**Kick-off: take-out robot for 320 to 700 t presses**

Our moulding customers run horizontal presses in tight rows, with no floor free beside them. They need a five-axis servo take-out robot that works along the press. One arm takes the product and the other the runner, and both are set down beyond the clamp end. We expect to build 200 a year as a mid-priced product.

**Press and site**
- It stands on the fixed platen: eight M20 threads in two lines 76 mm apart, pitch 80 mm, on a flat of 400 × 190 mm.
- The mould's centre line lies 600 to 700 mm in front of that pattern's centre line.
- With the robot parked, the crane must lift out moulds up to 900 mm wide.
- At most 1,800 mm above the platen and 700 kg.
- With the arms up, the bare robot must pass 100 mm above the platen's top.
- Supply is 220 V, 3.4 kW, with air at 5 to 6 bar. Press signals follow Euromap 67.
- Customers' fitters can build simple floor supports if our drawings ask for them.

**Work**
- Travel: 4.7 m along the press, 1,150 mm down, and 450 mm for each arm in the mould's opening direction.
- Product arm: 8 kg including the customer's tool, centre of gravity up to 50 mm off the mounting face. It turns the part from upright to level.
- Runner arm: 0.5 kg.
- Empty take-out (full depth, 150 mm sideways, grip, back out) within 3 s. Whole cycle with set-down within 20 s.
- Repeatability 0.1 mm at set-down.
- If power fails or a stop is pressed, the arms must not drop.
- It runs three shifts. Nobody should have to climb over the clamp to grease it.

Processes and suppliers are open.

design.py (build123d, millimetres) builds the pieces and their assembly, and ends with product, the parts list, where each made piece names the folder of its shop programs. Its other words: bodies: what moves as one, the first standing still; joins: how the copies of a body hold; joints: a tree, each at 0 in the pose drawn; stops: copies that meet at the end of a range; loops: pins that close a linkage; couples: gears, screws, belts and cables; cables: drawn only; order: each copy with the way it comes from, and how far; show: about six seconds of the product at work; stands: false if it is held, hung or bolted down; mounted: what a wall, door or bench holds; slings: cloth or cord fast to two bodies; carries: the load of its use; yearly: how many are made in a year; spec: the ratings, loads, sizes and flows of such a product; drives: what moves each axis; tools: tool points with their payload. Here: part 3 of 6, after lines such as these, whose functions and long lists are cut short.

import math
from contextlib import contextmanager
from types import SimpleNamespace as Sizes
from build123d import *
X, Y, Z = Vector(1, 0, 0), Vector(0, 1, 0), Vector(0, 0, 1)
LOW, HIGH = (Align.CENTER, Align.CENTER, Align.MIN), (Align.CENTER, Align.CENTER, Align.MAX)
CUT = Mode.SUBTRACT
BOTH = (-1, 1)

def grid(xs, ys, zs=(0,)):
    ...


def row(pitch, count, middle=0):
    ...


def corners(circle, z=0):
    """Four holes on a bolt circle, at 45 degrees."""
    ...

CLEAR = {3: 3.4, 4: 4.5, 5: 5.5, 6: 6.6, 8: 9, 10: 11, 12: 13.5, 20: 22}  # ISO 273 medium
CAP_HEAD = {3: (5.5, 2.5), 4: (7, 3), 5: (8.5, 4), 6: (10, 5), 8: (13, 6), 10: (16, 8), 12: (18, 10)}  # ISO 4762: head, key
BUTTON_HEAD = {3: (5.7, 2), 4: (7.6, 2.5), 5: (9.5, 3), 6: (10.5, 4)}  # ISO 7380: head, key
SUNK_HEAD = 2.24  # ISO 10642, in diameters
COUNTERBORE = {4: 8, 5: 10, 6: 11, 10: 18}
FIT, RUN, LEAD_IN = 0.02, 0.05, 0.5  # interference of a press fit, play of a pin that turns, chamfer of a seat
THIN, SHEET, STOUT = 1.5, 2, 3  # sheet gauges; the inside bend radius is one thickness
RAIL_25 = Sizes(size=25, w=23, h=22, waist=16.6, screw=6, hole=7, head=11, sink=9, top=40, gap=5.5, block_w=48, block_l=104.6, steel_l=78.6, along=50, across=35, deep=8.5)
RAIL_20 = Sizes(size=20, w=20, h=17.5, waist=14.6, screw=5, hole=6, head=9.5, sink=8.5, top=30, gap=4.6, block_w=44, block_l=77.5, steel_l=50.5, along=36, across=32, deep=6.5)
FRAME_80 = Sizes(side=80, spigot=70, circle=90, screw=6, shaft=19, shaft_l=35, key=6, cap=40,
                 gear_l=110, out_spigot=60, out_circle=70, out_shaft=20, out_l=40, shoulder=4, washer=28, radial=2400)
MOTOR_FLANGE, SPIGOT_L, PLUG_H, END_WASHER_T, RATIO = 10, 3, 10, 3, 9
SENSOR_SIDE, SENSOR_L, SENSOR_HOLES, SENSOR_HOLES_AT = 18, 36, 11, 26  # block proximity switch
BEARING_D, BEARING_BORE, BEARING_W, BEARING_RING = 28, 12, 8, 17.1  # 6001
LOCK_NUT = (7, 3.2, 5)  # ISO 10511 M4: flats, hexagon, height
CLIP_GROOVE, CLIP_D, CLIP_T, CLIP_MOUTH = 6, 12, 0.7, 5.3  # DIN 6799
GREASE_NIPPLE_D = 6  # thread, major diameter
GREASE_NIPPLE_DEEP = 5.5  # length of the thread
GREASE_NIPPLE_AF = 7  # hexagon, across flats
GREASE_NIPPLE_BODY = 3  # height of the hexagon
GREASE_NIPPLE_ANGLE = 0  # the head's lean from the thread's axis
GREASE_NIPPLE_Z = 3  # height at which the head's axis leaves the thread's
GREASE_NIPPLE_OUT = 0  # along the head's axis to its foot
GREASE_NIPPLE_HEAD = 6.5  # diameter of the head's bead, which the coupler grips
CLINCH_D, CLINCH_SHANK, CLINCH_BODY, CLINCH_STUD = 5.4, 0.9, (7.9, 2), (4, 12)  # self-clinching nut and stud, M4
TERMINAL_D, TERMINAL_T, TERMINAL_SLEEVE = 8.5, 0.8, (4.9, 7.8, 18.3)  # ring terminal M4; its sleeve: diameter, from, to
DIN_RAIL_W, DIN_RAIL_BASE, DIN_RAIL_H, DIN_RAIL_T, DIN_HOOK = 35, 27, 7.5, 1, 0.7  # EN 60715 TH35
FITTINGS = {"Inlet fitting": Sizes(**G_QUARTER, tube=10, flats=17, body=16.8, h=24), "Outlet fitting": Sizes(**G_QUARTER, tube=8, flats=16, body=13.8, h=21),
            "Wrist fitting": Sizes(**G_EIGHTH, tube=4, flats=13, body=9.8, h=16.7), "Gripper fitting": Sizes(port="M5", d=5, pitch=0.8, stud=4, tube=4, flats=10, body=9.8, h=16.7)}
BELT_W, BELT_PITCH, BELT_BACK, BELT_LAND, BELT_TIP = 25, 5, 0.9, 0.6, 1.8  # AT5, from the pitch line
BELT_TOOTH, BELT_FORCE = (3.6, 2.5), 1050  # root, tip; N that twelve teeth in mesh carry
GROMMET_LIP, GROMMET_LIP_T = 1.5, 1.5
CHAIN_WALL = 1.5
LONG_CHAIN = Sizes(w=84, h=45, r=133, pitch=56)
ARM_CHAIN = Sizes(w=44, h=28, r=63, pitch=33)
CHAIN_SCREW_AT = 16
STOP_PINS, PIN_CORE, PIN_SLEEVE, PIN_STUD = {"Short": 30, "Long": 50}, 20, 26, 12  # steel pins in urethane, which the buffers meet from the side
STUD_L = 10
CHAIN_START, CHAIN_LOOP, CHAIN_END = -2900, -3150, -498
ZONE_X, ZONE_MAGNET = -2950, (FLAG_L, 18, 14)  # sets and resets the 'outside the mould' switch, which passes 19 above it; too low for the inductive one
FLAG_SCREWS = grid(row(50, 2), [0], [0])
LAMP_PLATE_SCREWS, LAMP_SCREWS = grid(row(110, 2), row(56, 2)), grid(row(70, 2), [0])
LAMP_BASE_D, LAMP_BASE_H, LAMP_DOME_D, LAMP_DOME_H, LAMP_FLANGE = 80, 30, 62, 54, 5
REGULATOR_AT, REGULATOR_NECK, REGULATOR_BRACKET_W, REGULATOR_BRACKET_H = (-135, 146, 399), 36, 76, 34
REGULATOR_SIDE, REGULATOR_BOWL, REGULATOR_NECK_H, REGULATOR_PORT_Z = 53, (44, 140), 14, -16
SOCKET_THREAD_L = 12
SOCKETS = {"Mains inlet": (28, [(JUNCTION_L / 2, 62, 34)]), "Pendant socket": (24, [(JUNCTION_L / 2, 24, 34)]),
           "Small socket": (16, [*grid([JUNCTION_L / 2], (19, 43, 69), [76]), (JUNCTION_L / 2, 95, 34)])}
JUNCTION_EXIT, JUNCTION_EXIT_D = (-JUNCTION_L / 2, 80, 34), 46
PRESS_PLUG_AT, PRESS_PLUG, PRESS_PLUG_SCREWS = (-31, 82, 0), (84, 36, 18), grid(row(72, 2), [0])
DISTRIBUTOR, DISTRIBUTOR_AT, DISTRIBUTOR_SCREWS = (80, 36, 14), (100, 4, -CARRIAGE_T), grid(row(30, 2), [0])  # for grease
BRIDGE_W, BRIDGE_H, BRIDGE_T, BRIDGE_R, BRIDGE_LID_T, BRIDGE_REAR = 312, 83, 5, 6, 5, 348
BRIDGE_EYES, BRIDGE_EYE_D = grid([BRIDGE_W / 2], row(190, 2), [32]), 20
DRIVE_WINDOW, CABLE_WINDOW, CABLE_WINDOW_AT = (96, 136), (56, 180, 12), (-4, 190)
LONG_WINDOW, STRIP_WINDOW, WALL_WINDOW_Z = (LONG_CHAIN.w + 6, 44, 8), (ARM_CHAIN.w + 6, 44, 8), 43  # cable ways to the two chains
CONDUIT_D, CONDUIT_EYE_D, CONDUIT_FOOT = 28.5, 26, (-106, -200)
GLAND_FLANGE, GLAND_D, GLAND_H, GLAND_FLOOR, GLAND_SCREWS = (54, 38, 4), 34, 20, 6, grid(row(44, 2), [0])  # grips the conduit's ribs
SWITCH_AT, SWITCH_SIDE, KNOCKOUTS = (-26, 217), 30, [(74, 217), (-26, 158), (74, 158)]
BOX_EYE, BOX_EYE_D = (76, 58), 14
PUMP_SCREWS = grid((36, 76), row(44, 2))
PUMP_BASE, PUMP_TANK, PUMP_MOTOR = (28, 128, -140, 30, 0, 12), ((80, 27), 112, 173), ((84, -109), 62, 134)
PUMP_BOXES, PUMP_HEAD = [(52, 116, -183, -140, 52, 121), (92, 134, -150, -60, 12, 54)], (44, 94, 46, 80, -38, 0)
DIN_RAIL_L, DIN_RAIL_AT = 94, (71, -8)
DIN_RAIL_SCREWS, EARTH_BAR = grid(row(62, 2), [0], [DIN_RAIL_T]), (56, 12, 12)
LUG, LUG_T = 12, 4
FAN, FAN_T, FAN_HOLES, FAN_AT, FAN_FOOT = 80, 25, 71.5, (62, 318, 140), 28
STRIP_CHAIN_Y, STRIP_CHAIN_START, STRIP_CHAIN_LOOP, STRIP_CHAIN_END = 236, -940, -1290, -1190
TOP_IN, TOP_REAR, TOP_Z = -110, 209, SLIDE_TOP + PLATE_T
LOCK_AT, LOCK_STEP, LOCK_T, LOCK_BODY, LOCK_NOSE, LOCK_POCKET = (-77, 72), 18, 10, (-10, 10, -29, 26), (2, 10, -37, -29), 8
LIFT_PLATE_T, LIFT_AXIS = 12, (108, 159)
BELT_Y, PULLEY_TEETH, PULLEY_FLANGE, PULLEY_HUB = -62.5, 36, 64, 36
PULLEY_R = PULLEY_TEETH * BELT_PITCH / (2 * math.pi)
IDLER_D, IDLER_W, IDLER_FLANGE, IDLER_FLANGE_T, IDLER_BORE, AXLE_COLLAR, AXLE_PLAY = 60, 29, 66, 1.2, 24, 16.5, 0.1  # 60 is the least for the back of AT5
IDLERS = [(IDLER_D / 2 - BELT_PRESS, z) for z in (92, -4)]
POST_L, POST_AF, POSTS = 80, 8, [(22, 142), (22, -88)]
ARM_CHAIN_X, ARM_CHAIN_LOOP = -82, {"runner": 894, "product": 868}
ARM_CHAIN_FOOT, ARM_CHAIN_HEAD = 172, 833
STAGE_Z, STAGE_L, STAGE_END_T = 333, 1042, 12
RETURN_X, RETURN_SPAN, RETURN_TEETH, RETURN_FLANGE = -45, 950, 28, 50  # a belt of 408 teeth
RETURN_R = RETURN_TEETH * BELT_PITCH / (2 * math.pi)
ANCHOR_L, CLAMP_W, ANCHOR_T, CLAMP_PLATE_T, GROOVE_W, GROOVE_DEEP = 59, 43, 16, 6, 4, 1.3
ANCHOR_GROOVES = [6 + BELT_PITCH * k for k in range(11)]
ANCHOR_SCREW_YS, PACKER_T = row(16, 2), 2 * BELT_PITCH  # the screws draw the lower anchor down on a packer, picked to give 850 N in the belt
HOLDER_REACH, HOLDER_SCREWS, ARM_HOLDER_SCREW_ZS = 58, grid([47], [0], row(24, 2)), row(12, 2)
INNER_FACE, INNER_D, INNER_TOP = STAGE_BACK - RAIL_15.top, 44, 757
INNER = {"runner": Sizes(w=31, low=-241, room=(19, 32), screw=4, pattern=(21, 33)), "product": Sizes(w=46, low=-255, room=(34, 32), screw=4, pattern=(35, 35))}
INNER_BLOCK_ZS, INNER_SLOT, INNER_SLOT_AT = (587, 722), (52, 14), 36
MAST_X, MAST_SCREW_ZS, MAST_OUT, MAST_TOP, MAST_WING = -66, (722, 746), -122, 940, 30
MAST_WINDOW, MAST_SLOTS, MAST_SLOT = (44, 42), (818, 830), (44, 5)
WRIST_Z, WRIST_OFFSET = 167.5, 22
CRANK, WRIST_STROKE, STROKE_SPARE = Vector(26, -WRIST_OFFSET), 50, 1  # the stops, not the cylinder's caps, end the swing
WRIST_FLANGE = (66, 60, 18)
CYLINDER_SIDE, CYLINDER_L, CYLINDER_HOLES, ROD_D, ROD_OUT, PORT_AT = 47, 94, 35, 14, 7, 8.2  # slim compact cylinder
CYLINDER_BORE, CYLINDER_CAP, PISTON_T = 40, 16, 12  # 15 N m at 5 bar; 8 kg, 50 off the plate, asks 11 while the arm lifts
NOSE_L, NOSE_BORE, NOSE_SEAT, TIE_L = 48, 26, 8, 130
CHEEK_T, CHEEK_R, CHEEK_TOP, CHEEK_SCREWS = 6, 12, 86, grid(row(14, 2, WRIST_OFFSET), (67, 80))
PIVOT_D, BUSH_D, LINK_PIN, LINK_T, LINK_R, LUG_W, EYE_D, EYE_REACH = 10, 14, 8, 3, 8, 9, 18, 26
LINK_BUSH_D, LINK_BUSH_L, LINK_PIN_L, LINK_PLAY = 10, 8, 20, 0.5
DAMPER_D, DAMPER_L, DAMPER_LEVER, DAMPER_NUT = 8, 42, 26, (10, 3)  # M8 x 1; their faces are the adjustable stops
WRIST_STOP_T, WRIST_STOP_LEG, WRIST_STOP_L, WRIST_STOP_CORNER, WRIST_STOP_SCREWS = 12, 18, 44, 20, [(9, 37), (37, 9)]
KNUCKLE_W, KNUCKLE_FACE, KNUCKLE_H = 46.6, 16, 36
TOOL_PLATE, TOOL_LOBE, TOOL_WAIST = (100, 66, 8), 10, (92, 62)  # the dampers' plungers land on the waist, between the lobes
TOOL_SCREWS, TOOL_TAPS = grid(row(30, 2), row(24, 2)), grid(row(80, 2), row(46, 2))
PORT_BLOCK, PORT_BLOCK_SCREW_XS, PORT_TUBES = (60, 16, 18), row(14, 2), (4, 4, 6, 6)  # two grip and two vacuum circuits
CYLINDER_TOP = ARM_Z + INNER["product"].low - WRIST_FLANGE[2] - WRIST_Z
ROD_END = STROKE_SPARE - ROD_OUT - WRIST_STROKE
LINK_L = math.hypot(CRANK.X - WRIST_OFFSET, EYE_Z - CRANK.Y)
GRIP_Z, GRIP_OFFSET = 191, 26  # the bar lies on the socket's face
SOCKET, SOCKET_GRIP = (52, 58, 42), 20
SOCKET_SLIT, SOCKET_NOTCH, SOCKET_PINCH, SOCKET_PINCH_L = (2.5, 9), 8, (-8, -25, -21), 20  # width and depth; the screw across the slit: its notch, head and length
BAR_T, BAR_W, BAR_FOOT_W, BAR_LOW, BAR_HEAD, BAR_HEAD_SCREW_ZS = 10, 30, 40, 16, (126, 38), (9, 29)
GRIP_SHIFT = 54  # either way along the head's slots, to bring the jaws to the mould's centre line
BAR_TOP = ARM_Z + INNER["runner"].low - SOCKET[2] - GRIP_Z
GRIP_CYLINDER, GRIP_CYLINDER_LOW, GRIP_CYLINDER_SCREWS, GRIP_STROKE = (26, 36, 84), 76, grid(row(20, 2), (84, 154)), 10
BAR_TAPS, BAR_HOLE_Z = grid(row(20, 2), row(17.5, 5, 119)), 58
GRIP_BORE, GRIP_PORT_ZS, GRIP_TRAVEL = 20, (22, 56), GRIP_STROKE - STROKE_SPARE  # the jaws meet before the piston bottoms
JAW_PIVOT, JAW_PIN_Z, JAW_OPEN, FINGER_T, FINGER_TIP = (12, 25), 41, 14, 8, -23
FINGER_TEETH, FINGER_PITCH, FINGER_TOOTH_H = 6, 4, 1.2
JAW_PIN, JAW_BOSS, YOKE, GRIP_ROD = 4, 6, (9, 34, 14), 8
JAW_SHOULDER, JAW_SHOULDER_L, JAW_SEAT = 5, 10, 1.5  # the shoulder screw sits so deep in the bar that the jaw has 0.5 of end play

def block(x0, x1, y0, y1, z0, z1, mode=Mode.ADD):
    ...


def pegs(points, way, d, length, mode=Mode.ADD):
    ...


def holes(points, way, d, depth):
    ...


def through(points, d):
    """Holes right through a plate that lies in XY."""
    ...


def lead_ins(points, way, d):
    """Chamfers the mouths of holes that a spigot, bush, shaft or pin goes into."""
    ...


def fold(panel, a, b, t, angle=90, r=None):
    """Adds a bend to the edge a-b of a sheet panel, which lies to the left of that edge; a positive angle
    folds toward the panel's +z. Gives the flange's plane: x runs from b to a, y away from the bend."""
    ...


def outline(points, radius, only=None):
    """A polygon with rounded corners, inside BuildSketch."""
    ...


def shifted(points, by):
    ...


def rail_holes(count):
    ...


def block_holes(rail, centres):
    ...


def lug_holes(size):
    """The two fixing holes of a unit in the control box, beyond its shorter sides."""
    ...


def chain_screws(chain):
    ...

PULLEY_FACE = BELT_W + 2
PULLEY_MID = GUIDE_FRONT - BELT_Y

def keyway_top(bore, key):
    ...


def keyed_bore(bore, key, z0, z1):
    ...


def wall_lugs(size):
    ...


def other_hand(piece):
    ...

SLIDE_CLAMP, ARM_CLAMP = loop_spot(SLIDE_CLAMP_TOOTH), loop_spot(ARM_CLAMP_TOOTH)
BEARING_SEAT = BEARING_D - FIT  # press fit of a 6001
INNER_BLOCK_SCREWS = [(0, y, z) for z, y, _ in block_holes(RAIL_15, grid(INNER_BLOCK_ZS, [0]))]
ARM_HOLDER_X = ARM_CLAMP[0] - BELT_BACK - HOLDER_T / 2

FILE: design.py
def inner_arm(arm):
    """On its own axis, heights over the arm's datum; the guide blocks lie on its +x face."""
    size = INNER[arm]
    axis = INNER_FACE - size.w / 2
    with BuildPart() as tube:
        with BuildSketch(Plane.XY.offset(size.low)):
            RectangleRounded(size.w, INNER_D, 2)
            RectangleRounded(*size.room, min(size.room) / 2 - 1, mode=CUT)
        extrude(amount=INNER_TOP - size.low)
        holes(shifted(INNER_BLOCK_SCREWS, (size.w / 2, 0, 0)), -X, CLEAR[4], size.w)
        holes(grid([MAST_X - axis], [-INNER_D / 2], MAST_SCREW_ZS), Y, 4, INNER_D / 2)
        holes(grid([ARM_HOLDER_X - axis], [-INNER_D / 2], [ARM_CLAMP[1] + z for z in ARM_HOLDER_SCREW_ZS]), Y, 5, 10)
        holes(grid(row(size.pattern[0], 2), row(size.pattern[1], 2), [size.low]), Z, size.screw, 13)
        with BuildSketch(Plane.XZ.offset(-INNER_D / 2)):  # for the locking bar's nose
            with Locations((LOCK_AT[0] + sum(LOCK_NOSE[:2]) / 2 - axis, TOP_Z + LOCK_T / 2)):
                RectangleRounded(LOCK_NOSE[1] - LOCK_NOSE[0] + 3, LOCK_T + 1, 2)
        extrude(amount=LOCK_POCKET, mode=CUT)
        for wall, depth in ((Plane.XZ, -INNER_D), (Plane.YZ, -size.w))[:2 if arm == "product" else 1]:  # ways out for tubes and leads
            with BuildSketch(wall):
                with Locations((0, size.low + INNER_SLOT_AT)):
                    SlotOverall(*INNER_SLOT, rotation=90)
            extrude(amount=depth, mode=CUT)
    return tube.part


def make_runner_inner_arm():
    return inner_arm("runner")


def make_product_inner_arm():
    return other_hand(inner_arm("product"))


def chain_mast():
    """Stands on the inner arm's front face and carries the chain's moving end. Origin: the top of that face."""
    panel, edge, top = Plane.XZ, MAST_OUT + 2 * SHEET - MAST_X, MAST_TOP - INNER_TOP
    side, chain, low = INNER_FACE - MAST_X - 1, ARM_CHAIN_X - MAST_X, MAST_SCREW_ZS[0] - INNER_TOP - 12
    with BuildPart() as mast:
        with BuildSketch(panel):
            Polygon((-side, low), (side, low), (side, top), (edge, top), (edge, -6), (-side, -6), align=None)
            with Locations((chain - 3, 4 + MAST_WINDOW[1] / 2)):
                RectangleRounded(*MAST_WINDOW, 3, mode=CUT)
            with Locations(*[(chain - 3, z - INNER_TOP) for z in MAST_SLOTS]):
                SlotOverall(*MAST_SLOT, mode=CUT)
        extrude(amount=SHEET)
        with BuildSketch(fold(panel, (edge, top), (edge, -6), SHEET, -90)):
            Polygon((0, 0), (top + 6, 0), (top + 6, MAST_WING / 2), (top / 2, MAST_WING), (0, MAST_WING), align=None)
        extrude(amount=SHEET)
        holes(grid([0], [0], [z - INNER_TOP for z in MAST_SCREW_ZS]), -Y, CLEAR[4], SHEET)
        holes(grid([chain + x for x in chain_screws(ARM_CHAIN)], [0], [ARM_CHAIN_HEAD + CHAIN_SCREW_AT - INNER_TOP]), -Y, CLEAR[4], SHEET)
    return mast.part


def make_runner_chain_mast():
    return chain_mast()


def make_product_chain_mast():
    return other_hand(chain_mast())


# ================================================================ wrist and gripper
TIE_SCREWS = grid(row(CYLINDER_HOLES, 2), row(CYLINDER_HOLES, 2))
NOSE_TOP = CYLINDER_TOP - CYLINDER_L


def make_wrist_flange():
    with BuildPart() as plate:
        with BuildSketch():
            RectangleRounded(*WRIST_FLANGE[:2], 4)
        extrude(amount=WRIST_FLANGE[2])
        through(TIE_SCREWS, CLEAR[4])
        holes(grid(PORT_BLOCK_SCREW_XS, [WRIST_FLANGE[1] / 2], [WRIST_FLANGE[2] / 2]), -Y, 4, 10)
    return plate.part


def make_wrist_nose():
    with BuildPart() as nose:
        with BuildSketch():
            RectangleRounded(CYLINDER_SIDE, CYLINDER_SIDE, 3)
        extrude(amount=-NOSE_L)
        Hole(NOSE_BORE / 2)
        through(TIE_SCREWS, CLEAR[4])
        holes(shifted(TIE_SCREWS, (0, 0, -NOSE_L)), Z, COUNTERBORE[4], NOSE_L - NOSE_SEAT)
        for side in BOTH:
            holes([(x - WRIST_OFFSET, side * CYLINDER_SIDE / 2, z - NOSE_TOP) for x, z, _ in CHEEK_SCREWS], -side * Y, 4, 7)
    return nose.part


def make_wrist_cheek():
    rear, front = WRIST_OFFSET + CYLINDER_SIDE / 2, WRIST_OFFSET - CYLINDER_SIDE / 2
    with BuildPart() as cheek:
        with BuildSketch():
            outline([(-CHEEK_R, -CHEEK_R), (rear, -CHEEK_R), (rear, CHEEK_TOP), (front - 4, CHEEK_TOP), (-CHEEK_R, 30)], CHEEK_R, [(-CHEEK_R, -CHEEK_R)])
        extrude(amount=CHEEK_T / 2, both=True)
        Hole((BUSH_D - FIT) / 2)
        for side in BOTH:
            lead_ins([(0, 0, side * CHEEK_T / 2)], -side * Z, BUSH_D - FIT)
        through(CHEEK_SCREWS + WRIST_STOP_SCREWS, CLEAR[4])
    return cheek.part


def make_wrist_stop():
    """Inside a cheek, with the pivot as its origin. One leg holds the damper for the upright tool, the other that for the level tool."""
    leg, length, corner = WRIST_STOP_LEG, WRIST_STOP_L, WRIST_STOP_CORNER
    with BuildPart() as stop:
        with BuildSketch():
            outline([(0, corner), (corner, 0), (length, 0), (length, leg), (leg, leg), (leg, length), (0, length)], 2, [(leg, leg)])
        extrude(amount=WRIST_STOP_T / 2, both=True)
        through(WRIST_STOP_SCREWS, 4)
        holes([(0, DAMPER_LEVER, 0)], X, DAMPER_D, leg)
        holes([(DAMPER_LEVER, 0, 0)], Y, DAMPER_D, leg)
    return stop.part


def make_wrist_knuckle():
    """Seen along the pivot: the tool face at -x, the crank's lug at +x below."""
    low, high = (-KNUCKLE_FACE, -KNUCKLE_H / 2), [(11, 7), (0, KNUCKLE_H / 2), (-KNUCKLE_FACE, KNUCKLE_H / 2)]
    tip = [(CRANK.X + LINK_R, CRANK.Y - LINK_R - 4), (CRANK.X + LINK_R, CRANK.Y + 5)]
    with BuildPart() as knuckle:
        with BuildSketch():
            Polygon(low, (0, -KNUCKLE_H / 2), (11, -7), *high, align=None)
        extrude(amount=KNUCKLE_W / 2, both=True)
        with BuildSketch():
            outline([low, *tip, *high], LINK_R, tip)
        extrude(amount=LUG_W / 2, both=True)
        Hole((PIVOT_D - FIT) / 2)
        lead_ins([(0, 0, KNUCKLE_W / 2)], -Z, PIVOT_D - FIT)
        through([tuple(CRANK)], LINK_BUSH_D - FIT)
        lead_ins([(CRANK.X, CRANK.Y, LUG_W / 2)], -Z, LINK_BUSH_D - FIT)
        holes([(-KNUCKLE_FACE, y, z) for z, y, _ in TOOL_SCREWS], X, 5, 10)
    return knuckle.part


def make_wrist_link():
    with BuildPart() as link:
        with BuildSketch():
            with Locations((LINK_L / 2, 0)):
                SlotCenterToCenter(LINK_L, 2 * LINK_R)
        extrude(amount=LINK_T / 2, both=True)
        through([(0, 0), (LINK_L, 0)], LINK_PIN - FIT)
        lead_ins(grid((0, LINK_L), [0], [LINK_T / 2]), -Z, LINK_PIN - FIT)
    return link.part


def make_tool_plate():
    length, width, thick = TOOL_PLATE
    with BuildPart() as plate:
        with BuildSketch() as shape:
            Rectangle(*TOOL_WAIST)
            with Locations(*TOOL_TAPS):
                Circle(TOOL_LOBE)
            fillet(shape.vertices().filter_by(lambda v: abs(abs(v.X) - TOOL_WAIST[0] / 2) < 0.01 or abs(abs(v.Y) - TOOL_WAIST[1] / 2) < 0.01).filter_by(
                lambda v: abs(v.X) < length / 2 - TOOL_LOBE or abs(v.Y) < width / 2 - TOOL_LOBE), 6)
        extrude(amount=thick)
        through(TOOL_TAPS, 6)
        with Locations(*shifted(TOOL_SCREWS, (0, 0, thick))):
            CounterSinkHole(CLEAR[5] / 2, SUNK_HEAD * 5 / 2, counter_sink_angle=90)
    return plate.part


SOCKET_SCREWS = grid(row(INNER["runner"].pattern[0], 2), row(INNER["runner"].pattern[1], 2))


def make_gripper_socket():
    """Origin: the middle of the runner arm's end."""
    front, (head, y, level) = -SOCKET[1] / 2, SOCKET_PINCH
    with BuildPart() as socket:
        with BuildSketch():
            RectangleRounded(*SOCKET[:2], 4)
        extrude(amount=-SOCKET[2])
        through(SOCKET_SCREWS, CLEAR[4])
        holes(shifted(SOCKET_SCREWS, (0, 0, -SOCKET[2])), Z, COUNTERBORE[4], SOCKET[2] - SOCKET_GRIP)
        holes(grid([GRIP_OFFSET], [0], [z - SOCKET[2] for z in BAR_HEAD_SCREW_ZS]), -X, 5, 13)
        block(-SOCKET_SLIT[0] / 2, SOCKET_SLIT[0] / 2, front, front + SOCKET_SLIT[1], -SOCKET[2], 0, CUT)
        with BuildSketch(Plane.YZ.offset(head)):
            SlotCenterPoint((y - SOCKET_NOTCH / 2, level), (y, level), SOCKET_NOTCH)
        extrude(amount=-SOCKET[0], mode=CUT)
        holes([SOCKET_PINCH], X, CLEAR[4], -head)
        holes([SOCKET_PINCH], X, 4, SOCKET_PINCH_L + 2)
    return socket.part


def make_gripper_bar():
    half, waist, pivots = BAR_W / 2, JAW_PIVOT[1] + 14, grid(row(2 * JAW_PIVOT[0], 2), JAW_PIVOT[1:])
    edge = [(BAR_FOOT_W / 2, BAR_LOW), (BAR_FOOT_W / 2, waist), (half, waist + 20), (half, BAR_TOP), (BAR_HEAD[0] / 2, BAR_TOP), (BAR_HEAD[0] / 2, BAR_TOP + BAR_HEAD[1])]
    with BuildPart() as bar:
        with BuildSketch() as shape:
            Polygon(*edge, *[(-x, y) for x, y in reversed(edge)], align=None)
            chamfer(shape.vertices().group_by(Axis.Y)[-1], 2 * LEAD_IN)
            with Locations(*grid([0], [BAR_TOP + z for z in BAR_HEAD_SCREW_ZS])):
                SlotCenterToCenter(2 * GRIP_SHIFT, CLEAR[5], mode=CUT)
        extrude(amount=BAR_T)
        through(pivots + BAR_TAPS, 4)
        holes(pivots, Z, JAW_SHOULDER + 0.1, JAW_SEAT)
        through([(0, BAR_HOLE_Z)], CLEAR[5])
    return bar.part


def jaw_slot():
    """The ends of the cam slot, from the jaw's pivot: where the pin lies with the jaws shut and open."""
    shut, turn = JAW_PIN_Z - JAW_PIVOT[1], math.radians(JAW_OPEN)
    return Vector(0, shut), Vector(math.sin(turn), math.cos(turn)) * (shut + GRIP_TRAVEL)


def make_gripper_jaw():
    """Origin on its pivot; the finger points to -y and grips toward -x."""
    shut, wide = jaw_slot()
    along, face, tip = (wide - shut).normalized(), FINGER_TOOTH_H - JAW_PIVOT[0], FINGER_TIP - JAW_PIVOT[1]
    with BuildPart() as jaw:
        with BuildSketch():
            outline([(face, tip), (face + 8, tip), (JAW_BOSS, -20), (JAW_BOSS, 8), (wide.X + 8, wide.Y), (wide.X + 4, wide.Y + 8), (0, wide.Y + 4), (-JAW_BOSS, shut.Y), (-JAW_BOSS, -10), (face, -16)], 2)
            with Locations(*[(face, tip + FINGER_PITCH * (k + 1)) for k in range(FINGER_TEETH)]):  # raised teeth, which meet those of the other jaw
                Polygon((0, -FINGER_PITCH / 2), (0, FINGER_PITCH / 2), (-FINGER_TOOTH_H, 0), align=None)
            with Locations((shut + wide) / 2):
                SlotCenterToCenter((wide - shut).length + 2, JAW_PIN + 0.2, rotation=math.degrees(math.atan2(along.Y, along.X)), mode=CUT)
        extrude(amount=FINGER_T / 2, both=True)
        Hole((JAW_SHOULDER + RUN) / 2)
    return jaw.part


def make_gripper_yoke():
    with BuildPart() as yoke:
        Box(*YOKE)
        pins = grid([YOKE[0] / 2], row(2 * JAW_PIVOT[0], 2))
        holes(pins, -X, JAW_PIN - FIT, YOKE[0])
        lead_ins(pins, -X, JAW_PIN - FIT)
        Hole(5 / 2)
    return yoke.part


# ================================================================ bought parts, to their catalogue sizes
def cap_screw(d, length):
    head, key = CAP_HEAD[d]
    with BuildPart() as screw:
        Cylinder(head / 2, d, align=LOW)
        Cylinder(d / 2, length, align=HIGH)
        hexagon(key, d, -0.55 * d, CUT)
    return screw.part


def button_screw(d, length):
    (head, key), high = BUTTON_HEAD[d], 0.55 * d
    with BuildPart() as screw:
        with BuildSketch(Plane.XZ):
            with BuildLine():
                Polyline((0.7 * key, high), (0, high), (0, -length), (d / 2, -length), (d / 2, 0), (head / 2, 0), (head / 2, 0.15 * high))
                RadiusArc((head / 2, 0.15 * high), (0.7 * key, high), -d)
            make_face()
        revolve(axis=Axis.Z)
        hexagon(key, high, -0.6 * high, CUT)
    return screw.part


def sunk_screw(d, length):
    with BuildPart() as screw:
        Cone(d / 2, SUNK_HEAD * d / 2, (SUNK_HEAD - 1) * d / 2, align=HIGH)
        Cylinder(d / 2, length, align=HIGH)
        hexagon(CAP_HEAD[d][1] - 1, 0, -0.4 * d, CUT)
    return screw.part


def set_screw(d, length):
    with BuildPart() as screw:
        Cylinder(d / 2, length, align=HIGH)
        chamfer(screw.edges().group_by(Axis.Z)[0], d / 8)
        hexagon(d / 2, 0, -0.5 * d, CUT)
    return screw.part


def hexagon(across, z, height, mode=Mode.ADD):
    with BuildSketch(Plane.XY.offset(z)) as section:
        RegularPolygon(across / 2, 6, major_radius=False)
    extrude(section.sketch, amount=height, mode=mode)


def ring(outside, bore, height):
    with BuildPart() as piece:
        Cylinder(outside / 2, height, align=LOW)
        Hole(bore / 2)
    return piece.part


def dowel(d, length):
    with BuildPart() as pin:
        Cylinder(d / 2, length, align=LOW)
        chamfer(pin.edges().filter_by(GeomType.CIRCLE), d / 10)
    return pin.part


def rail_section(rail, play=0):
    wide, waist, top = rail.w / 2 + play, rail.waist / 2 + play, rail.h + play
    flank = [(wide, 0), (wide, 0.3 * rail.h), (waist, 0.45 * rail.h), (waist, 0.6 * rail.h), (wide, 0.75 * rail.h), (wide, top - 1), (wide - 1, top)]
    return [*flank, *[(-y, z) for y, z in reversed(flank)]]


def guide_rail(rail, length, count):
    with BuildPart() as bar:
        with BuildSketch(Plane.YZ):
            Polygon(*rail_section(rail), align=None)
        extrude(amount=length / 2, both=True)
        with Locations(*grid(rail_holes(count), [0], [rail.h])):
            CounterBoreHole(rail.hole / 2, rail.head / 2, rail.sink, rail.h)
    return bar.part


def nipple_seat(rail):
    """Size 25 has it in the side of an end cap, size 20 in the end; size 15 carries its own lubricant."""
    level = (rail.h + rail.top - 1) / 2
    if rail is RAIL_25:
        return [((rail.steel_l + rail.block_l) / 4, rail.block_w / 2 - 0.5, level)], Y
    return [(rail.block_l / 2, 0, level)] * (rail is RAIL_20), X


def block_taps(rail):
    seats, way = nipple_seat(rail)
    return [(shifted(block_holes(rail, [(0, 0)]), (0, 0, rail.top)), -Z, rail.screw, rail.deep), (seats, -way, GREASE_NIPPLE_D, GREASE_NIPPLE_DEEP + 2)]

def make_grease_nipple_nipple():
    lean = math.radians(GREASE_NIPPLE_ANGLE)
    along = (math.sin(lean), 0, math.cos(lean))
    with BuildPart() as nipple:
        Cylinder(GREASE_NIPPLE_D / 2, GREASE_NIPPLE_DEEP, align=(Align.CENTER, Align.CENTER, Align.MAX))
        chamfer(nipple.edges().group_by(Axis.Z)[0], 0.6)
        with BuildSketch():
            RegularPolygon(GREASE_NIPPLE_AF / 2, 6, major_radius=False, rotation=30)  # a flat faces +x
        extrude(amount=GREASE_NIPPLE_BODY)
        with BuildSketch(Plane(origin=(0, 0, GREASE_NIPPLE_Z), x_dir=(along[2], 0, -along[0]), z_dir=(0, -1, 0))):  # half the head
            f = GREASE_NIPPLE_OUT
            Polygon((0, 0), (3, 0), (3, f), (2.45, f + 1.4), (2.45, f + 2.8), (GREASE_NIPPLE_HEAD / 2, f + 3.8), (GREASE_NIPPLE_HEAD / 2, f + 4.9), (1.6, f + 7.5), (0, f + 7.5), align=None)
        revolve(axis=Axis((0, 0, GREASE_NIPPLE_Z), along))
        with Locations(Plane(origin=(0, 0, GREASE_NIPPLE_Z), x_dir=(along[2], 0, -along[0]), z_dir=along).offset(GREASE_NIPPLE_OUT + 7.5)):
            Cylinder(1, 1, mode=Mode.SUBTRACT)
            with Locations((0, 0, -0.9)):
                Sphere(0.9)  # the ball that closes it
        with Locations((0, 0, -GREASE_NIPPLE_DEEP)):
            Cylinder(1.25, GREASE_NIPPLE_DEEP + GREASE_NIPPLE_Z, align=(Align.CENTER, Align.CENTER, Align.MIN), mode=Mode.SUBTRACT)
    return nipple.part


def guide_block(rail):
    with BuildPart() as runner:
        block(-rail.steel_l / 2, rail.steel_l / 2, -rail.block_w / 2, rail.block_w / 2, rail.gap, rail.top)
        block(-rail.block_l / 2, rail.block_l / 2, 0.5 - rail.block_w / 2, rail.block_w / 2 - 0.5, rail.gap, rail.top - 1)  # end caps with wipers
        with BuildSketch(Plane.YZ):
            Polygon(*rail_section(rail, 0.05), align=None)
        extrude(amount=rail.block_l, both=True, mode=CUT)
        tap(block_taps(rail))
    return runner.part


def tap(taps):
    for points, way, d, depth in taps:
        if points:
            holes(points, way, d, depth)


# Servos and reducers: z = 0 is the flange's face, and the shaft points to +z
def servo_case(size, length):
    side, body = size.side, length - size.cap
    with BuildPart() as case:
        with BuildSketch():
            RectangleRounded(side, side, 4)
        extrude(amount=-body)
        holes(corners(size.circle, -MOTOR_FLANGE), -Z, side / 4, body)  # flutes for the flange screws
        with BuildSketch(Plane.XY.offset(-MOTOR_FLANGE)):
            with PolarLocations(size.circle / 2 + side / 8, 4, 45):
                Rectangle(side / 4, side / 4)
        extrude(amount=-body, mode=CUT)
        with BuildSketch(Plane.XY.offset(-body)) as cap:  # encoder cap
            Rectangle(side - 4, side - 4)
            chamfer(cap.vertices(), side / 4)
        extrude(amount=-size.cap)
        for z in plug_heights(size, length):  # power and encoder plugs
            block(-9, 9, side / 2 - 2, side / 2 + PLUG_H, z - 9, z + 9)
        Cylinder(size.spigot / 2 - FIT, SPIGOT_L, align=LOW)
        chamfer(case.edges().group_by(Axis.Z)[-1], LEAD_IN)
        through(corners(size.circle), CLEAR[size.screw])
        holes([(0, 0, SPIGOT_L)], -Z, size.shaft + 0.1, body)
        holes([(0, 0, -MOTOR_FLANGE)], -Z, side / 2 + 1, body - 2 * MOTOR_FLANGE)
    return case.part


def plug_heights(size, length):
    return (size.cap - length + 12, size.cap / 2 - length)


def servo_rotor(size, length):
    body = length - size.cap
    with BuildPart() as rotor:
        pegs([(0, 0, size.shaft_l)], -Z, size.shaft, size.shaft_l + body - SPIGOT_L - 0.1)
        chamfer(rotor.edges().group_by(Axis.Z)[-1], LEAD_IN)
        pegs([(0, 0, -MOTOR_FLANGE - 0.1)], -Z, size.side / 2, body - 2 * MOTOR_FLANGE - 0.2)
        block(0, keyway_top(size.shaft, size.key) - 0.3, -size.key / 2, size.key / 2, 2 * SPIGOT_L, size.shaft_l - 2)
    return rotor.part


def reducer_taps(size):
    return [(corners(size.out_circle), -Z, size.screw, 15), (corners(size.circle, -size.gear_l), Z, size.screw, 14)]


def sun_end(size):
    return size.shaft_l + 12 - size.gear_l


def reducer_housing(size):
    with BuildPart() as housing:
        Cylinder(size.side / 2, size.gear_l, align=HIGH)
        with BuildSketch(Plane.XY.offset(-size.gear_l)):
            RectangleRounded(size.side, size.side, 4)
        extrude(amount=size.shaft_l)
        Cylinder(size.out_spigot / 2 - FIT, SPIGOT_L, align=LOW)
        chamfer(housing.edges().group_by(Axis.Z)[-1], LEAD_IN)
        holes([(0, 0, -size.gear_l)], Z, size.spigot, SPIGOT_L + 1)
        holes([(0, 0, -size.gear_l)], Z, size.side / 2 + 0.1, size.gear_l - 16)
        Hole(size.out_shaft / 2 + 2.55)
        tap(reducer_taps(size))
    return housing.part


def reducer_input(size):
    with BuildPart() as sun:
        pegs([(0, 0, sun_end(size))], -Z, size.side / 2, size.shaft_l + 12 - SPIGOT_L - 0.1)
        keyed_bore(size.shaft, size.key, -size.gear_l, size.shaft_l - size.gear_l)
    return sun.part


def shaft_taps(size):
    return [([(0, 0, size.out_l)], -Z, size.screw, 16)]


def reducer_output(size):
    with BuildPart() as carrier:
        pegs([(0, 0, sun_end(size) + 0.2)], Z, size.side / 2, -sun_end(size) - 16.3)
        pegs([(0, 0, size.shoulder)], -Z, size.out_shaft + 5, size.shoulder + 17)
        Cylinder(size.out_shaft / 2, size.out_l, align=LOW)
        chamfer(carrier.edges().group_by(Axis.Z)[-1], LEAD_IN)
        block(0, keyway_top(size.out_shaft, size.key) - 0.3, -size.key / 2, size.key / 2, size.shoulder + 2, size.out_l - 2)
        tap(shaft_taps(size))
    return carrier.part


def belt_grooves(teeth, start=0):
    """The section of an AT5 wheel, inside BuildSketch."""
    land = teeth * BELT_PITCH / (2 * math.pi) - BELT_LAND
    rim = Circle(land, mode=Mode.PRIVATE)
    groove = Polygon((1, -2.2), (1, 2.2), (-GROOVE_DEEP, 1.4), (-GROOVE_DEEP, -1.4), align=None, mode=Mode.PRIVATE)
    return rim - [place * groove for place in PolarLocations(land, teeth, start).local_locations]


def lift_pulley():
    """AT5, 36 teeth, flanged, with a finished bore; a groove lies on +x."""
    size = FRAME_80
    with BuildPart() as pulley:
        with BuildSketch(Plane.XY.offset(PULLEY_MID)):
            add(belt_grooves(PULLEY_TEETH))
        extrude(amount=PULLEY_FACE / 2, both=True)
        for end in BOTH:
            pegs([(0, 0, PULLEY_MID + end * PULLEY_FACE / 2)], end * Z, PULLEY_FLANGE, 1)
        pegs([(0, 0, size.shoulder)], Z, PULLEY_HUB, PULLEY_MID - size.shoulder)
        keyed_bore(size.out_shaft, size.key, 0, size.out_l + 1)
        holes([(0, 0, size.out_l + 0.5)], Z, size.washer + 2, PULLEY_FACE)
    return pulley.part


def return_wheel():
    """AT5, 28 teeth, flanged, bored for two bearings; a tooth lies on +x."""
    with BuildPart() as wheel:
        with BuildSketch():
            add(belt_grooves(RETURN_TEETH, 180 / RETURN_TEETH))
        extrude(amount=IDLER_W / 2, both=True)
        for end in BOTH:
            pegs([(0, 0, end * IDLER_W / 2)], -end * Z, RETURN_FLANGE, IDLER_FLANGE_T)
            holes([(0, 0, end * IDLER_W / 2)], -end * Z, BEARING_SEAT, BEARING_W)
            lead_ins([(0, 0, end * IDLER_W / 2)], -end * Z, BEARING_SEAT)
        Hole(IDLER_BORE / 2)
    return wheel.part


def belt(path, teeth):
    """An AT5 belt on its pitch line, a list of (start, heading, length, curvature) in XY.
    Its teeth stand to the left, at the given distances along it."""
    def spot(s, left):
        for start, heading, length, curvature in path:
            if s <= length + 1e-6:
                break
            s -= length
        turn = s * curvature
        chord = 2 * math.sin(turn / 2) / curvature if curvature else s
        return start + polar(chord, heading + turn / 2) + polar(left, heading + turn + math.pi / 2)

    joints = [sum(leg[2] for leg in path[:k]) for k in range(len(path) + 1)]
    closed, (root, tip) = (spot(0, 0) - spot(joints[-1], 0)).length < 0.1, BELT_TOOTH
    toothed = [spot(s + ds, left) for s in teeth for ds, left in ((-root / 2, BELT_LAND), (-tip / 2, BELT_TIP), (tip / 2, BELT_TIP), (root / 2, BELT_LAND))]
    back = [spot(s, -BELT_BACK) for s in joints[:-1]] + [spot(0 if closed else joints[-1], -BELT_BACK)]
    with BuildPart() as band:
        with BuildSketch():
            with BuildLine():
                for k, leg in enumerate(path):
                    if leg[3]:
                        ThreePointArc(back[k], spot(joints[k] + leg[2] / 2, -BELT_BACK), back[k + 1])
                    else:
                        Line(back[k], back[k + 1])
                if not closed:
                    Polyline(back[0], spot(0, BELT_LAND), *toothed, spot(joints[-1], BELT_LAND), back[-1])
            make_face()
            if closed:
                Polygon(*toothed, align=None, mode=CUT)
        extrude(amount=BELT_W / 2, both=True)
    return band.part


def polar(radius, angle):
    return Vector(radius * math.cos(angle), radius * math.sin(angle))


LIFT_RUN_TEETH, BIGHT_SPARE = round((STAGE_L - PACKER_T - 2 * ANCHOR_GROOVES[0]) / BELT_PITCH) + 1, math.radians(19)


def lift_belt_run():
    """One open belt runs from anchor to anchor in an omega."""
    length = LIFT_RUN_TEETH * BELT_PITCH
    return belt([(Vector(-BELT_BACK, -length / 2), math.pi / 2, length, 0)], row(BELT_PITCH, LIFT_RUN_TEETH, length / 2))


def bight():
    """From the lower idler round the pulley to the upper idler; also how far along it the pulley begins, and at what angle."""
    r, pulley, spare = IDLER_D / 2 + BELT_BACK, Vector(LIFT_AXIS), BIGHT_SPARE
    upper, lower = (Vector(p) for p in IDLERS)
    slant = lambda idler, side: math.atan2((pulley - idler).Y, (pulley - idler).X) + side * math.asin((r + PULLEY_R) / (pulley - idler).length)
    free = lambda idler: math.sqrt((pulley - idler).length ** 2 - (r + PULLEY_R) ** 2)
    out, home, first = slant(lower, -1), slant(upper, 1) + math.pi, math.pi / 2 - spare
    path = [(lower + polar(r, first + math.pi / 2), first, r * (first - out), -1 / r), (lower + polar(r, out + math.pi / 2), out, free(lower), 0),
            (pulley + polar(PULLEY_R, out - math.pi / 2), out, PULLEY_R * (home - out), 1 / PULLEY_R), (pulley + polar(PULLEY_R, home - math.pi / 2), home, free(upper), 0),
            (upper + polar(r, home + math.pi / 2), home, r * (home - math.pi / 2 - spare), -1 / r)]
    return path, path[0][2] + path[1][2], out - math.pi / 2


def lift_belt_length():
    omega = sum(leg[2] for leg in bight()[0]) + 2 * BIGHT_SPARE * (IDLER_D / 2 + BELT_BACK)
    return BELT_PITCH * (LIFT_RUN_TEETH + round((omega - math.dist(*IDLERS)) / BELT_PITCH))


def lift_belt_bight():
    path, on, _ = bight()
    return belt(path, [s for s in row(BELT_PITCH, 201, on) if BELT_PITCH < s < sum(leg[2] for leg in path) - BELT_PITCH])


def doubling_belt():
    """Origin: the lower return wheel."""
    turn = math.pi * RETURN_R
    path = [(Vector(RETURN_R, 0), math.pi / 2, RETURN_SPAN, 0), (Vector(RETURN_R, RETURN_SPAN), math.pi / 2, turn, 1 / RETURN_R),
            (Vector(-RETURN_R, RETURN_SPAN), -math.pi / 2, RETURN_SPAN, 0), (Vector(-RETURN_R, 0), -math.pi / 2, turn, 1 / RETURN_R)]
    return belt(path, [(k + 0.5) * BELT_PITCH for k in range(round(2 * (RETURN_SPAN + turn) / BELT_PITCH))])


# Cable chains: the loop's centre is the origin; the fixed run (-z) and the moving run (+z) go to +x
CHAINS = {"Traverse chain": (LONG_CHAIN, CHAIN_START - CHAIN_LOOP, CHAIN_END - CHAIN_LOOP),
          "Strip chain": (ARM_CHAIN, STRIP_CHAIN_START - STRIP_CHAIN_LOOP, STRIP_CHAIN_END - STRIP_CHAIN_LOOP),
          **{f"{arm.title()} chain": (ARM_CHAIN, loop - ARM_CHAIN_FOOT, loop - ARM_CHAIN_HEAD) for arm, loop in ARM_CHAIN_LOOP.items()}}


def chain_fixings(size, fixed, moving):
    """At each end: two holes in the face that lies on the mount, and the way into the chain."""
    outer = size.r + size.h / 2
    seat, way = (outer - size.h, Z) if size is LONG_CHAIN else (outer, -Z)
    return [(grid([fixed - CHAIN_SCREW_AT], chain_screws(size), [-outer]), Z), (grid([moving - CHAIN_SCREW_AT], chain_screws(size), [seat]), way)]


def cable_chain(size, fixed, moving):
    r, inside = size.r, size.w - 2 * CHAIN_WALL
    links = [Plane((x, 0, side * r), X, side * Z) for side, run in zip(BOTH, (fixed, moving)) for x in range(size.pitch // 2, int(run) - 2 * CHAIN_SCREW_AT - size.pitch // 4, size.pitch)]
    links += [Plane((-r * math.cos(a), 0, r * math.sin(a)), (math.sin(a), 0, math.cos(a)), (-math.cos(a), 0, math.sin(a))) for a in row(size.pitch / r, int(math.pi * r / size.pitch))]
    with BuildPart() as chain:
        with BuildLine() as path:
            Line((fixed, 0, -r), (0, 0, -r))
            ThreePointArc((0, 0, -r), (-r, 0, 0), (0, 0, r))
            Line((0, 0, r), (moving, 0, r))
        with BuildSketch(Plane((fixed, 0, -r), Y, X)):
            Rectangle(size.w, size.h)
            Rectangle(inside, size.h - 2 * CHAIN_WALL, mode=CUT)
        sweep(path=path.line)
        with Locations(*links):
            Box(size.pitch / 4, inside - 6, size.h + 4, mode=CUT)  # between the crossbars
        with Locations(*links):
            Cylinder(2.5, size.w, rotation=(90, 0, 0), mode=CUT)  # hinge eyes
        for points, way in chain_fixings(size, fixed, moving):
            holes(points, way, CLEAR[4], CHAIN_WALL)
    return chain.part


def buffer(d, length, stud):
    with BuildPart() as cushion:
        Cylinder(d / 2, length, align=LOW)
        fillet(cushion.edges().group_by(Axis.Z)[-1], d / 10)
        Cylinder(stud / 2, STUD_L, align=HIGH)
    return cushion.part


def stop_pin(length):
    with BuildPart() as pin:
        Cylinder(PIN_CORE / 2, length, align=LOW)
        Cylinder(PIN_STUD / 2, STUD_L, align=HIGH)
        hexagon(CAP_HEAD[PIN_STUD][1], length, -5, CUT)
    return pin.part


SENSOR_SCREWS = grid([0], row(SENSOR_HOLES, 2), [SENSOR_SIDE])


def proximity_switch():
    """Lies on z = 0 and looks along +x."""
    with BuildPart() as switch:
        block(SENSOR_HOLES_AT - SENSOR_L, SENSOR_HOLES_AT, -SENSOR_SIDE / 2, SENSOR_SIDE / 2, 0, SENSOR_SIDE)
        through(SENSOR_SCREWS, CLEAR[3])
    return switch.part


def zone_magnet():
    """Its back lies on y = 0."""
    length, depth, height = ZONE_MAGNET
    with BuildPart() as magnet:
        block(-length / 2, length / 2, 0, depth, -height / 2, height / 2)
        holes(FLAG_SCREWS, Y, CLEAR[4], depth)
    return magnet.part


POST_TAPS = [([(0, 0, POST_L)], -Z, 4, 10)]


def cover_post():
    with BuildPart() as post:
        hexagon(POST_AF, 0, POST_L)
        Cylinder(4 / 2, STUD_L, align=HIGH)
        tap(POST_TAPS)
    return post.part


def fitting(size):
    """Push-in fitting: z = 0 is its seat."""
    with BuildPart() as body:
        hexagon(size.flats, 0, 5)
        Cylinder(size.body / 2, size.h, align=LOW)
        Cylinder(size.d / 2, size.stud, align=HIGH)
        Hole(0.75 * size.tube / 2)
        holes([(0, 0, size.h)], -Z, size.tube, size.h - 2)
    return body.part


# Air ports: the fitting, its seats, and the way that it faces
PORT_SEATS = {"Inlet fitting": ([(REGULATOR_SIDE / 2, 0, REGULATOR_PORT_Z)], X), "Outlet fitting": ([(-REGULATOR_SIDE / 2, 0, REGULATOR_PORT_Z)], -X),
              "Wrist fitting": (grid([0], [CYLINDER_SIDE / 2], (PORT_AT, CYLINDER_L - PORT_AT)), Y), "Gripper fitting": (grid([0], [GRIP_CYLINDER[1] / 2], GRIP_PORT_ZS), Y)}


def air_ports(name):
    points, way = PORT_SEATS[name]
    holes(points, -way, FITTINGS[name].d, FITTINGS[name].stud + 2)


# Filter-regulator: z = 0 is the shoulder under its neck
REGULATOR_TAPS = [([(0, 0, REGULATOR_NECK_H)], -Z, 8, 13), ([(0, REGULATOR_SIDE / 2, -REGULATOR_SIDE / 2)], -Y, 10, 13)]


def regulator_body():
    half = REGULATOR_SIDE / 2
    with BuildPart() as body:
        with BuildSketch():
            RectangleRounded(REGULATOR_SIDE, REGULATOR_SIDE, 6)
        extrude(amount=-REGULATOR_SIDE)
        Cylinder(REGULATOR_BOWL[0] / 2, REGULATOR_BOWL[1], align=HIGH)
        fillet(body.edges().group_by(Axis.Z)[0], 10)
        Cylinder(REGULATOR_NECK / 2, REGULATOR_NECK_H, align=LOW)
        pegs([(0, 0, -REGULATOR_BOWL[1])], -Z, 12, 22)  # drain
        holes([(-half, 0, REGULATOR_PORT_Z)], X, 10, REGULATOR_SIDE)
        air_ports("Inlet fitting")
        air_ports("Outlet fitting")
        tap(REGULATOR_TAPS)
    return body.part


def regulator_knob():
    with BuildPart() as knob:
        Cylinder(REGULATOR_NECK / 2 - 1, 38, align=LOW)
        fillet(knob.edges().group_by(Axis.Z)[-1], 3)
        Cylinder(8 / 2, STUD_L, align=HIGH)
    return knob.part


def regulator_gauge():
    with BuildPart() as gauge:
        with BuildSketch():
            RectangleRounded(30, 30, 4)
        extrude(amount=10)
        holes([(0, 0, 10)], -Z, 22, 1.5)
        Cylinder(10 / 2, STUD_L, align=HIGH)
    return gauge.part


def lamp_base():
    with BuildPart() as base:
        Cylinder(LAMP_BASE_D / 2, LAMP_BASE_H, align=LOW)
        through(LAMP_SCREWS, CLEAR[4])
        holes(shifted(LAMP_SCREWS, (0, 0, LAMP_FLANGE)), Z, 12, LAMP_BASE_H)
    return base.part


def lamp_dome():
    with BuildPart() as dome:
        Cylinder(LAMP_DOME_D / 2, LAMP_DOME_H, align=LOW)
        fillet(dome.edges().group_by(Axis.Z)[-1], LAMP_DOME_D / 3)
    return dome.part


def grommet(hole, bore, wall):
    """In a wall that lies under z = 0."""
    with BuildPart() as sleeve:
        Cylinder(hole / 2, wall, align=HIGH)
        for z, way in ((0, Z), (-wall, -Z)):
            pegs([(0, 0, z)], way, hole + 2 * GROMMET_LIP, GROMMET_LIP_T)
        Hole(bore / 2)
    return sleeve.part


GROMMETS = {"Box grommet": (BOX_EYE_D, 6, SHEET), "Bridge grommet": (BRIDGE_EYE_D, 12, BRIDGE_T),
            "Junction grommet": (JUNCTION_EXIT_D, 40, SHEET)}
EDGE_TRIMS = {"Long chain trim": LONG_WINDOW, "Strip chain trim": STRIP_WINDOW, "Lid trim": CABLE_WINDOW}


def edge_trim(length, width, r):
    """Lines a window in the bridge, whose plate lies under z = 0."""
    with BuildPart() as trim:
        for z, height, more in ((0, GROMMET_LIP_T, GROMMET_LIP), (0, -BRIDGE_T, 0), (-BRIDGE_T, -GROMMET_LIP_T, GROMMET_LIP)):
            with BuildSketch(Plane.XY.offset(z)):
                RectangleRounded(length + 2 * more, width + 2 * more, r + more)
                RectangleRounded(length - 2 * GROMMET_LIP_T, width - 2 * GROMMET_LIP_T, r - GROMMET_LIP_T, mode=CUT)
            extrude(amount=height)
    return trim.part


def conduit_gland():
    with BuildPart() as gland:
        with BuildSketch():
            RectangleRounded(*GLAND_FLANGE[:2], 5)
        extrude(amount=GLAND_FLANGE[2])
        Cylinder(GLAND_D / 2, GLAND_H, align=LOW)
        holes([(0, 0, GLAND_FLOOR)], Z, CONDUIT_D, GLAND_H)
        Hole(CONDUIT_EYE_D / 2)
        through(GLAND_SCREWS, CLEAR[4])
    return gland.part


def panel_socket(name):
    """A feed-through, an inlet with three pins, or a socket with sixteen poles."""
    d, depth = SOCKETS[name][0], SOCKET_THREAD_L - SHEET
    with BuildPart() as socket:
        Cylinder(d / 2 + 2.5, SHEET, align=LOW)
        Cylinder(d / 2, SOCKET_THREAD_L, align=HIGH)
        if name == "Small socket":
            Hole(d / 2 - 3)
        elif name == "Mains inlet":
            holes([(0, 0, SHEET)], -Z, d - 6, depth)
            pegs([polar(6, k * math.tau / 3) for k in range(3)], -Z, 3.5, depth)
        else:
            holes(grid(row(3.5, 4), row(3.5, 4), [SHEET]), -Z, 1.5, depth)
    return socket.part


def nut(d, across, height):
    with BuildPart() as piece:
        hexagon(across, 0, height)
        Hole(d / 2)
    return piece.part


def socket_nut(name):
    return nut(SOCKETS[name][0], SOCKETS[name][0] + 3, 4)


def lock_nut():
    across, flats, height = LOCK_NUT
    with BuildPart() as piece:
        hexagon(across, 0, flats)
        Cylinder(across / 2 - 0.3, height, align=LOW)
        Hole(4 / 2)
    return piece.part


def clinch_nut():
    with BuildPart() as piece:
        Cylinder(CLINCH_BODY[0] / 2, CLINCH_BODY[1], align=LOW)
        Cylinder(CLINCH_D / 2, CLINCH_SHANK, align=HIGH)
        Hole(4 / 2)
    return piece.part


def rod(d, length, align):
    with BuildPart() as piece:
        Cylinder(d / 2, length, align=align)
    return piece.part


def ring_terminal():
    d, start, end = TERMINAL_SLEEVE
    with BuildPart() as terminal:
        Cylinder(TERMINAL_D / 2, TERMINAL_T, align=LOW)
        block(0, start + 2, -2, 2, 0, TERMINAL_T)
        pegs([(start, 0, d / 2 + 0.1)], X, d, end - start)
        Hole(4.3 / 2)
    return terminal.part


PRESS_PLUG_TAPS = [(PRESS_PLUG_SCREWS, -Z, 4, 8)]


def press_plug():
    with BuildPart() as plug:
        with BuildSketch():
            RectangleRounded(*PRESS_PLUG[:2], 4)
        extrude(amount=-PRESS_PLUG[2])
        with Locations((0, 0, -PRESS_PLUG[2])):
            Box(PRESS_PLUG[0] - 30, PRESS_PLUG[1] - 12, 10, align=LOW, mode=CUT)
        Box(PRESS_PLUG[0] - 34, PRESS_PLUG[1] - 16, 12, align=LOW)  # terminals
        tap(PRESS_PLUG_TAPS)
    return plug.part


PUMP_TAPS = [(PUMP_SCREWS, Z, 6, 11)]


def grease_pump():
    """Origin: that of its bracket."""
    with BuildPart() as pump:
        block(*PUMP_BASE)
        pegs([PUMP_TANK[0]], Z, PUMP_TANK[1] + 14, PUMP_BASE[-1])
        pegs([PUMP_TANK[0]], Z, *PUMP_TANK[1:])
        fillet(pump.edges().group_by(Axis.Z)[-1], 5)
        with BuildSketch():
            with Locations(PUMP_MOTOR[0]):
                RectangleRounded(PUMP_MOTOR[1], PUMP_MOTOR[1], 8)
        extrude(amount=PUMP_MOTOR[2])
        for box in PUMP_BOXES:
            block(*box)
        tap(PUMP_TAPS)
    return pump.part


def pump_head():
    """Pump element with its outlets, relief valve and gauge."""
    x0, x1, y0, y1, z0, z1 = PUMP_HEAD
    middle = ((x0 + x1) / 2, y1, (z0 + z1) / 2)
    with BuildPart() as head:
        block(*PUMP_HEAD)
        pegs([middle], Y, 18, 56)
        pegs(shifted([middle], (0, 50, 0)), Y, 30, 28)
        pegs([(x1, (y0 + y1) / 2, middle[2])], X, 14, 26)
        pegs(grid(row(26, 2, middle[0]), [(y0 + y1) / 2], [z0]), -Z, 12, 22)
    return head.part


def pump_outlet():
    with BuildPart() as outlet:
        block(-22, 22, -14, 14, -18, 0)
        pegs(grid(row(24, 2), [0], [-18]), -Z, 12, 18)
    return outlet.part


def grease_distributor():
    with BuildPart() as distributor:
        Box(*DISTRIBUTOR, align=HIGH)
        through(DISTRIBUTOR_SCREWS, CLEAR[4])
    return distributor.part


def vacuum_switch():
    half = SWITCH_SIDE / 2
    with BuildPart() as switch:
        Box(SWITCH_SIDE + 4, SWITCH_SIDE + 4, 3, align=LOW)
        Box(SWITCH_SIDE - 0.2, SWITCH_SIDE - 0.2, 25, align=HIGH)
        with BuildSketch(Plane.XZ):  # barbs
            Polygon((half + 0.5, -SHEET), (-half - 0.5, -SHEET), (0.2 - half, -8), (half - 0.2, -8), align=None)
        extrude(amount=4, both=True)
        block(-11, 11, -2, 11, 2.5, 3, CUT)  # display
    return switch.part


def floor_unit(size):
    """A unit on two lugs: earth bar, filter, valves, resistor or ejector."""
    with BuildPart() as unit:
        Box(*size, align=LOW)
        chamfer(unit.edges().group_by(Axis.Z)[-1], 2)
        with Locations(*lug_holes(size)):
            Box(LUG, LUG, LUG_T, align=LOW)
        through(lug_holes(size), CLEAR[4])
    return unit.part


def din_rail():
    base, t = DIN_RAIL_BASE / 2, DIN_RAIL_T
    half = [(base, 0), (base, DIN_RAIL_H - t), (DIN_RAIL_W / 2, DIN_RAIL_H - t), (DIN_RAIL_W / 2, DIN_RAIL_H), (base - t, DIN_RAIL_H), (base - t, t)]
    with BuildPart() as rail:
        with BuildSketch(Plane.YZ):
            Polygon(*half, *[(-y, z) for y, z in reversed(half)], align=None)
        extrude(amount=DIN_RAIL_L / 2, both=True)
        through(DIN_RAIL_SCREWS, CLEAR[4])
    return rail.part


def din_unit(size):
    """Breaker, contactor or safety relay: its hook and sprung clip grip the rail's flanges."""
    edge, under = DIN_RAIL_W / 2, DIN_RAIL_H - DIN_RAIL_T
    groove = [(edge + 2, 0), (edge - DIN_HOOK, under), (edge, under), (edge, DIN_RAIL_H)]
    with BuildPart() as unit:
        block(-size[0] / 2, size[0] / 2, -size[1] / 2, size[1] / 2, DIN_RAIL_H / 2, size[2])
        chamfer(unit.edges().group_by(Axis.Z)[-1], 2)
        with BuildSketch(Plane.YZ):
            Polygon(*groove, *[(-y, z) for y, z in reversed(groove)], align=None)
        extrude(amount=size[0], both=True, mode=CUT)
    return unit.part


def wall_unit(size):
    """A drive or supply on four lugs, its back on x = 0, with cooling slots in its face."""
    with BuildPart() as unit:
        block(0, size[0], -size[1] / 2, size[1] / 2, -size[2] / 2, size[2] / 2)
        with Locations(*wall_lugs(size)):
            Box(LUG_T, LUG, LUG, align=(Align.MIN, Align.CENTER, Align.CENTER))
        holes(wall_lugs(size), X, CLEAR[4], LUG_T)
        with Locations(*grid([size[0]], row(size[1] / 8, 7))):
            Box(4, 4, 0.6 * size[2], mode=CUT)
    return unit.part


def fan():
    with BuildPart() as frame:
        with BuildSketch():
            RectangleRounded(FAN, FAN, 4)
            Circle(FAN / 2 - 2, mode=CUT)
            Circle(FAN / 5)
            with PolarLocations(FAN / 3, 7):
                Rectangle(FAN / 3, 2, rotation=20)
        extrude(amount=FAN_T)
        through(grid(row(FAN_HOLES, 2), row(FAN_HOLES, 2)), CLEAR[4])
    return frame.part


# Air cylinders: z = 0 is the rod end of the barrel; both rods are drawn out
def wrist_cylinder():
    with BuildPart() as barrel:
        with BuildSketch():
            RectangleRounded(CYLINDER_SIDE, CYLINDER_SIDE, 4)
            with Locations(*grid(row(CYLINDER_SIDE, 2), [10])):  # reed switch slots
                Rectangle(6, 4, mode=CUT)
        extrude(amount=CYLINDER_L)
        through(TIE_SCREWS, 4.3)
        holes([(0, 0, 0)], Z, ROD_D + 0.1, CYLINDER_L / 2)
        holes([(0, 0, CYLINDER_CAP)], Z, CYLINDER_BORE, WRIST_STROKE + PISTON_T)
        air_ports("Wrist fitting")
    return barrel.part


ROD_TAPS = [([(0, 0, ROD_END)], Z, 8, 14)]


def wrist_rod():
    piston = CYLINDER_CAP + STROKE_SPARE
    with BuildPart() as rod:
        pegs([(0, 0, piston)], Z, CYLINDER_BORE - 0.1, PISTON_T)
        pegs([(0, 0, piston)], -Z, ROD_D, piston - ROD_END)
        tap(ROD_TAPS)
    return rod.part


CLIP_AT = (LUG_W + LINK_PLAY) / 2 + LINK_T


def link_pin():
    with BuildPart() as pin:
        Cylinder(LINK_PIN / 2, LINK_PIN_L)
        chamfer(pin.edges().filter_by(GeomType.CIRCLE), LEAD_IN)
        for side in BOTH:
            holes([(0, 0, side * CLIP_AT)], side * Z, LINK_PIN, CLIP_T + 0.05)
        Cylinder(CLIP_GROOVE / 2, LINK_PIN_L)
    return pin.part


def e_clip():
    """Its mouth opens to -x."""
    with BuildPart() as clip:
        with BuildSketch():
            Circle(CLIP_D / 2)
            Circle(CLIP_GROOVE / 2, mode=CUT)
            Rectangle(CLIP_D, CLIP_MOUTH, align=(Align.MAX, Align.CENTER), mode=CUT)
        extrude(amount=CLIP_T)
    return clip.part


def damper():
    """z = 0 is its stop face."""
    with BuildPart() as body:
        Cylinder(DAMPER_D / 2, DAMPER_L, align=HIGH)
        block(-DAMPER_D, DAMPER_D, -0.6, 0.6, -DAMPER_L, 1.5 - DAMPER_L, CUT)
    return body.part


def rod_eye():
    """Origin: the eye, its axis along y; the M8 stud points to +z."""
    with BuildPart() as eye:
        Cylinder(EYE_D / 2, LUG_W, rotation=(90, 0, 0))
        Cylinder(8 / 2, EYE_REACH + 12, align=LOW)
        pegs([(0, 0, EYE_REACH)], -Z, ROD_D, 6)
        holes([(0, -LUG_W, 0)], Y, LINK_PIN + RUN, 2 * LUG_W)
    return eye.part


PORT_XS = row(11, 2, -19.5) + row(11, 2, 19.5)


def port_block():
    """Air for the tool, and at one end a socket for its two switches; its back on y = 0."""
    length, depth, height = PORT_BLOCK
    with BuildPart() as ports:
        block(-length / 2, length / 2, 0, depth, -height / 2, height / 2)
        pegs(grid(PORT_XS, [depth / 2], [-height / 2 - 8]), Z, 10, height + 16)
        pegs([(0, depth / 2, height / 2)], Z, 8, 8)
        pegs([(-length / 2, depth / 2, 0)], -X, 8, 8)
        for x, tube in zip(PORT_XS, PORT_TUBES):
            through([(x, depth / 2)], tube)
        holes(grid(PORT_BLOCK_SCREW_XS, [0]), Y, CLEAR[4], depth)
    return ports.part


def grip_cylinder():
    length = GRIP_CYLINDER[2]
    with BuildPart() as barrel:
        Box(*GRIP_CYLINDER, align=LOW)
        chamfer(barrel.edges().filter_by(Axis.Z), 1)
        holes([(-GRIP_CYLINDER[0] / 2, y, z - GRIP_CYLINDER_LOW) for y, z, _ in GRIP_CYLINDER_SCREWS], X, CLEAR[4], GRIP_CYLINDER[0])
        holes([(0, 0, 0)], Z, GRIP_ROD + 0.1, length / 2)
        holes([(0, 0, length / 3 - STROKE_SPARE)], Z, GRIP_BORE, GRIP_STROKE + PISTON_T)
        air_ports("Gripper fitting")
    return barrel.part


GRIP_ROD_END = JAW_PIN_Z + YOKE[2] / 2 - GRIP_CYLINDER_LOW


def grip_rod():
    piston = GRIP_CYLINDER[2] / 3
    with BuildPart() as rod:
        pegs([(0, 0, piston)], Z, GRIP_BORE - 0.1, PISTON_T)
        pegs([(0, 0, piston)], -Z, GRIP_ROD, piston - GRIP_ROD_END)
        pegs([(0, 0, GRIP_ROD_END)], -Z, 5, STUD_L)
    return rod.part


def shoulder_screw():
    """z = 0 is its shoulder."""
    with BuildPart() as screw:
        Cylinder(4 / 2, 8, align=HIGH)
        Cylinder(JAW_SHOULDER / 2, JAW_SHOULDER_L, align=LOW)
        pegs([(0, 0, JAW_SHOULDER_L)], Z, 9, 4)
        hexagon(2.5, JAW_SHOULDER_L + 4, -2, CUT)
    return screw.part


# ================================================================ placing the copies, in the order of assembly
PLACES, BODIES, JOINS, ORDER = {}, {"frame": []}, [], [[]]
JOINTS, COUPLES, LOOPS, STOPS, DRIVES, SLINGS = [], [], [], [], [], []
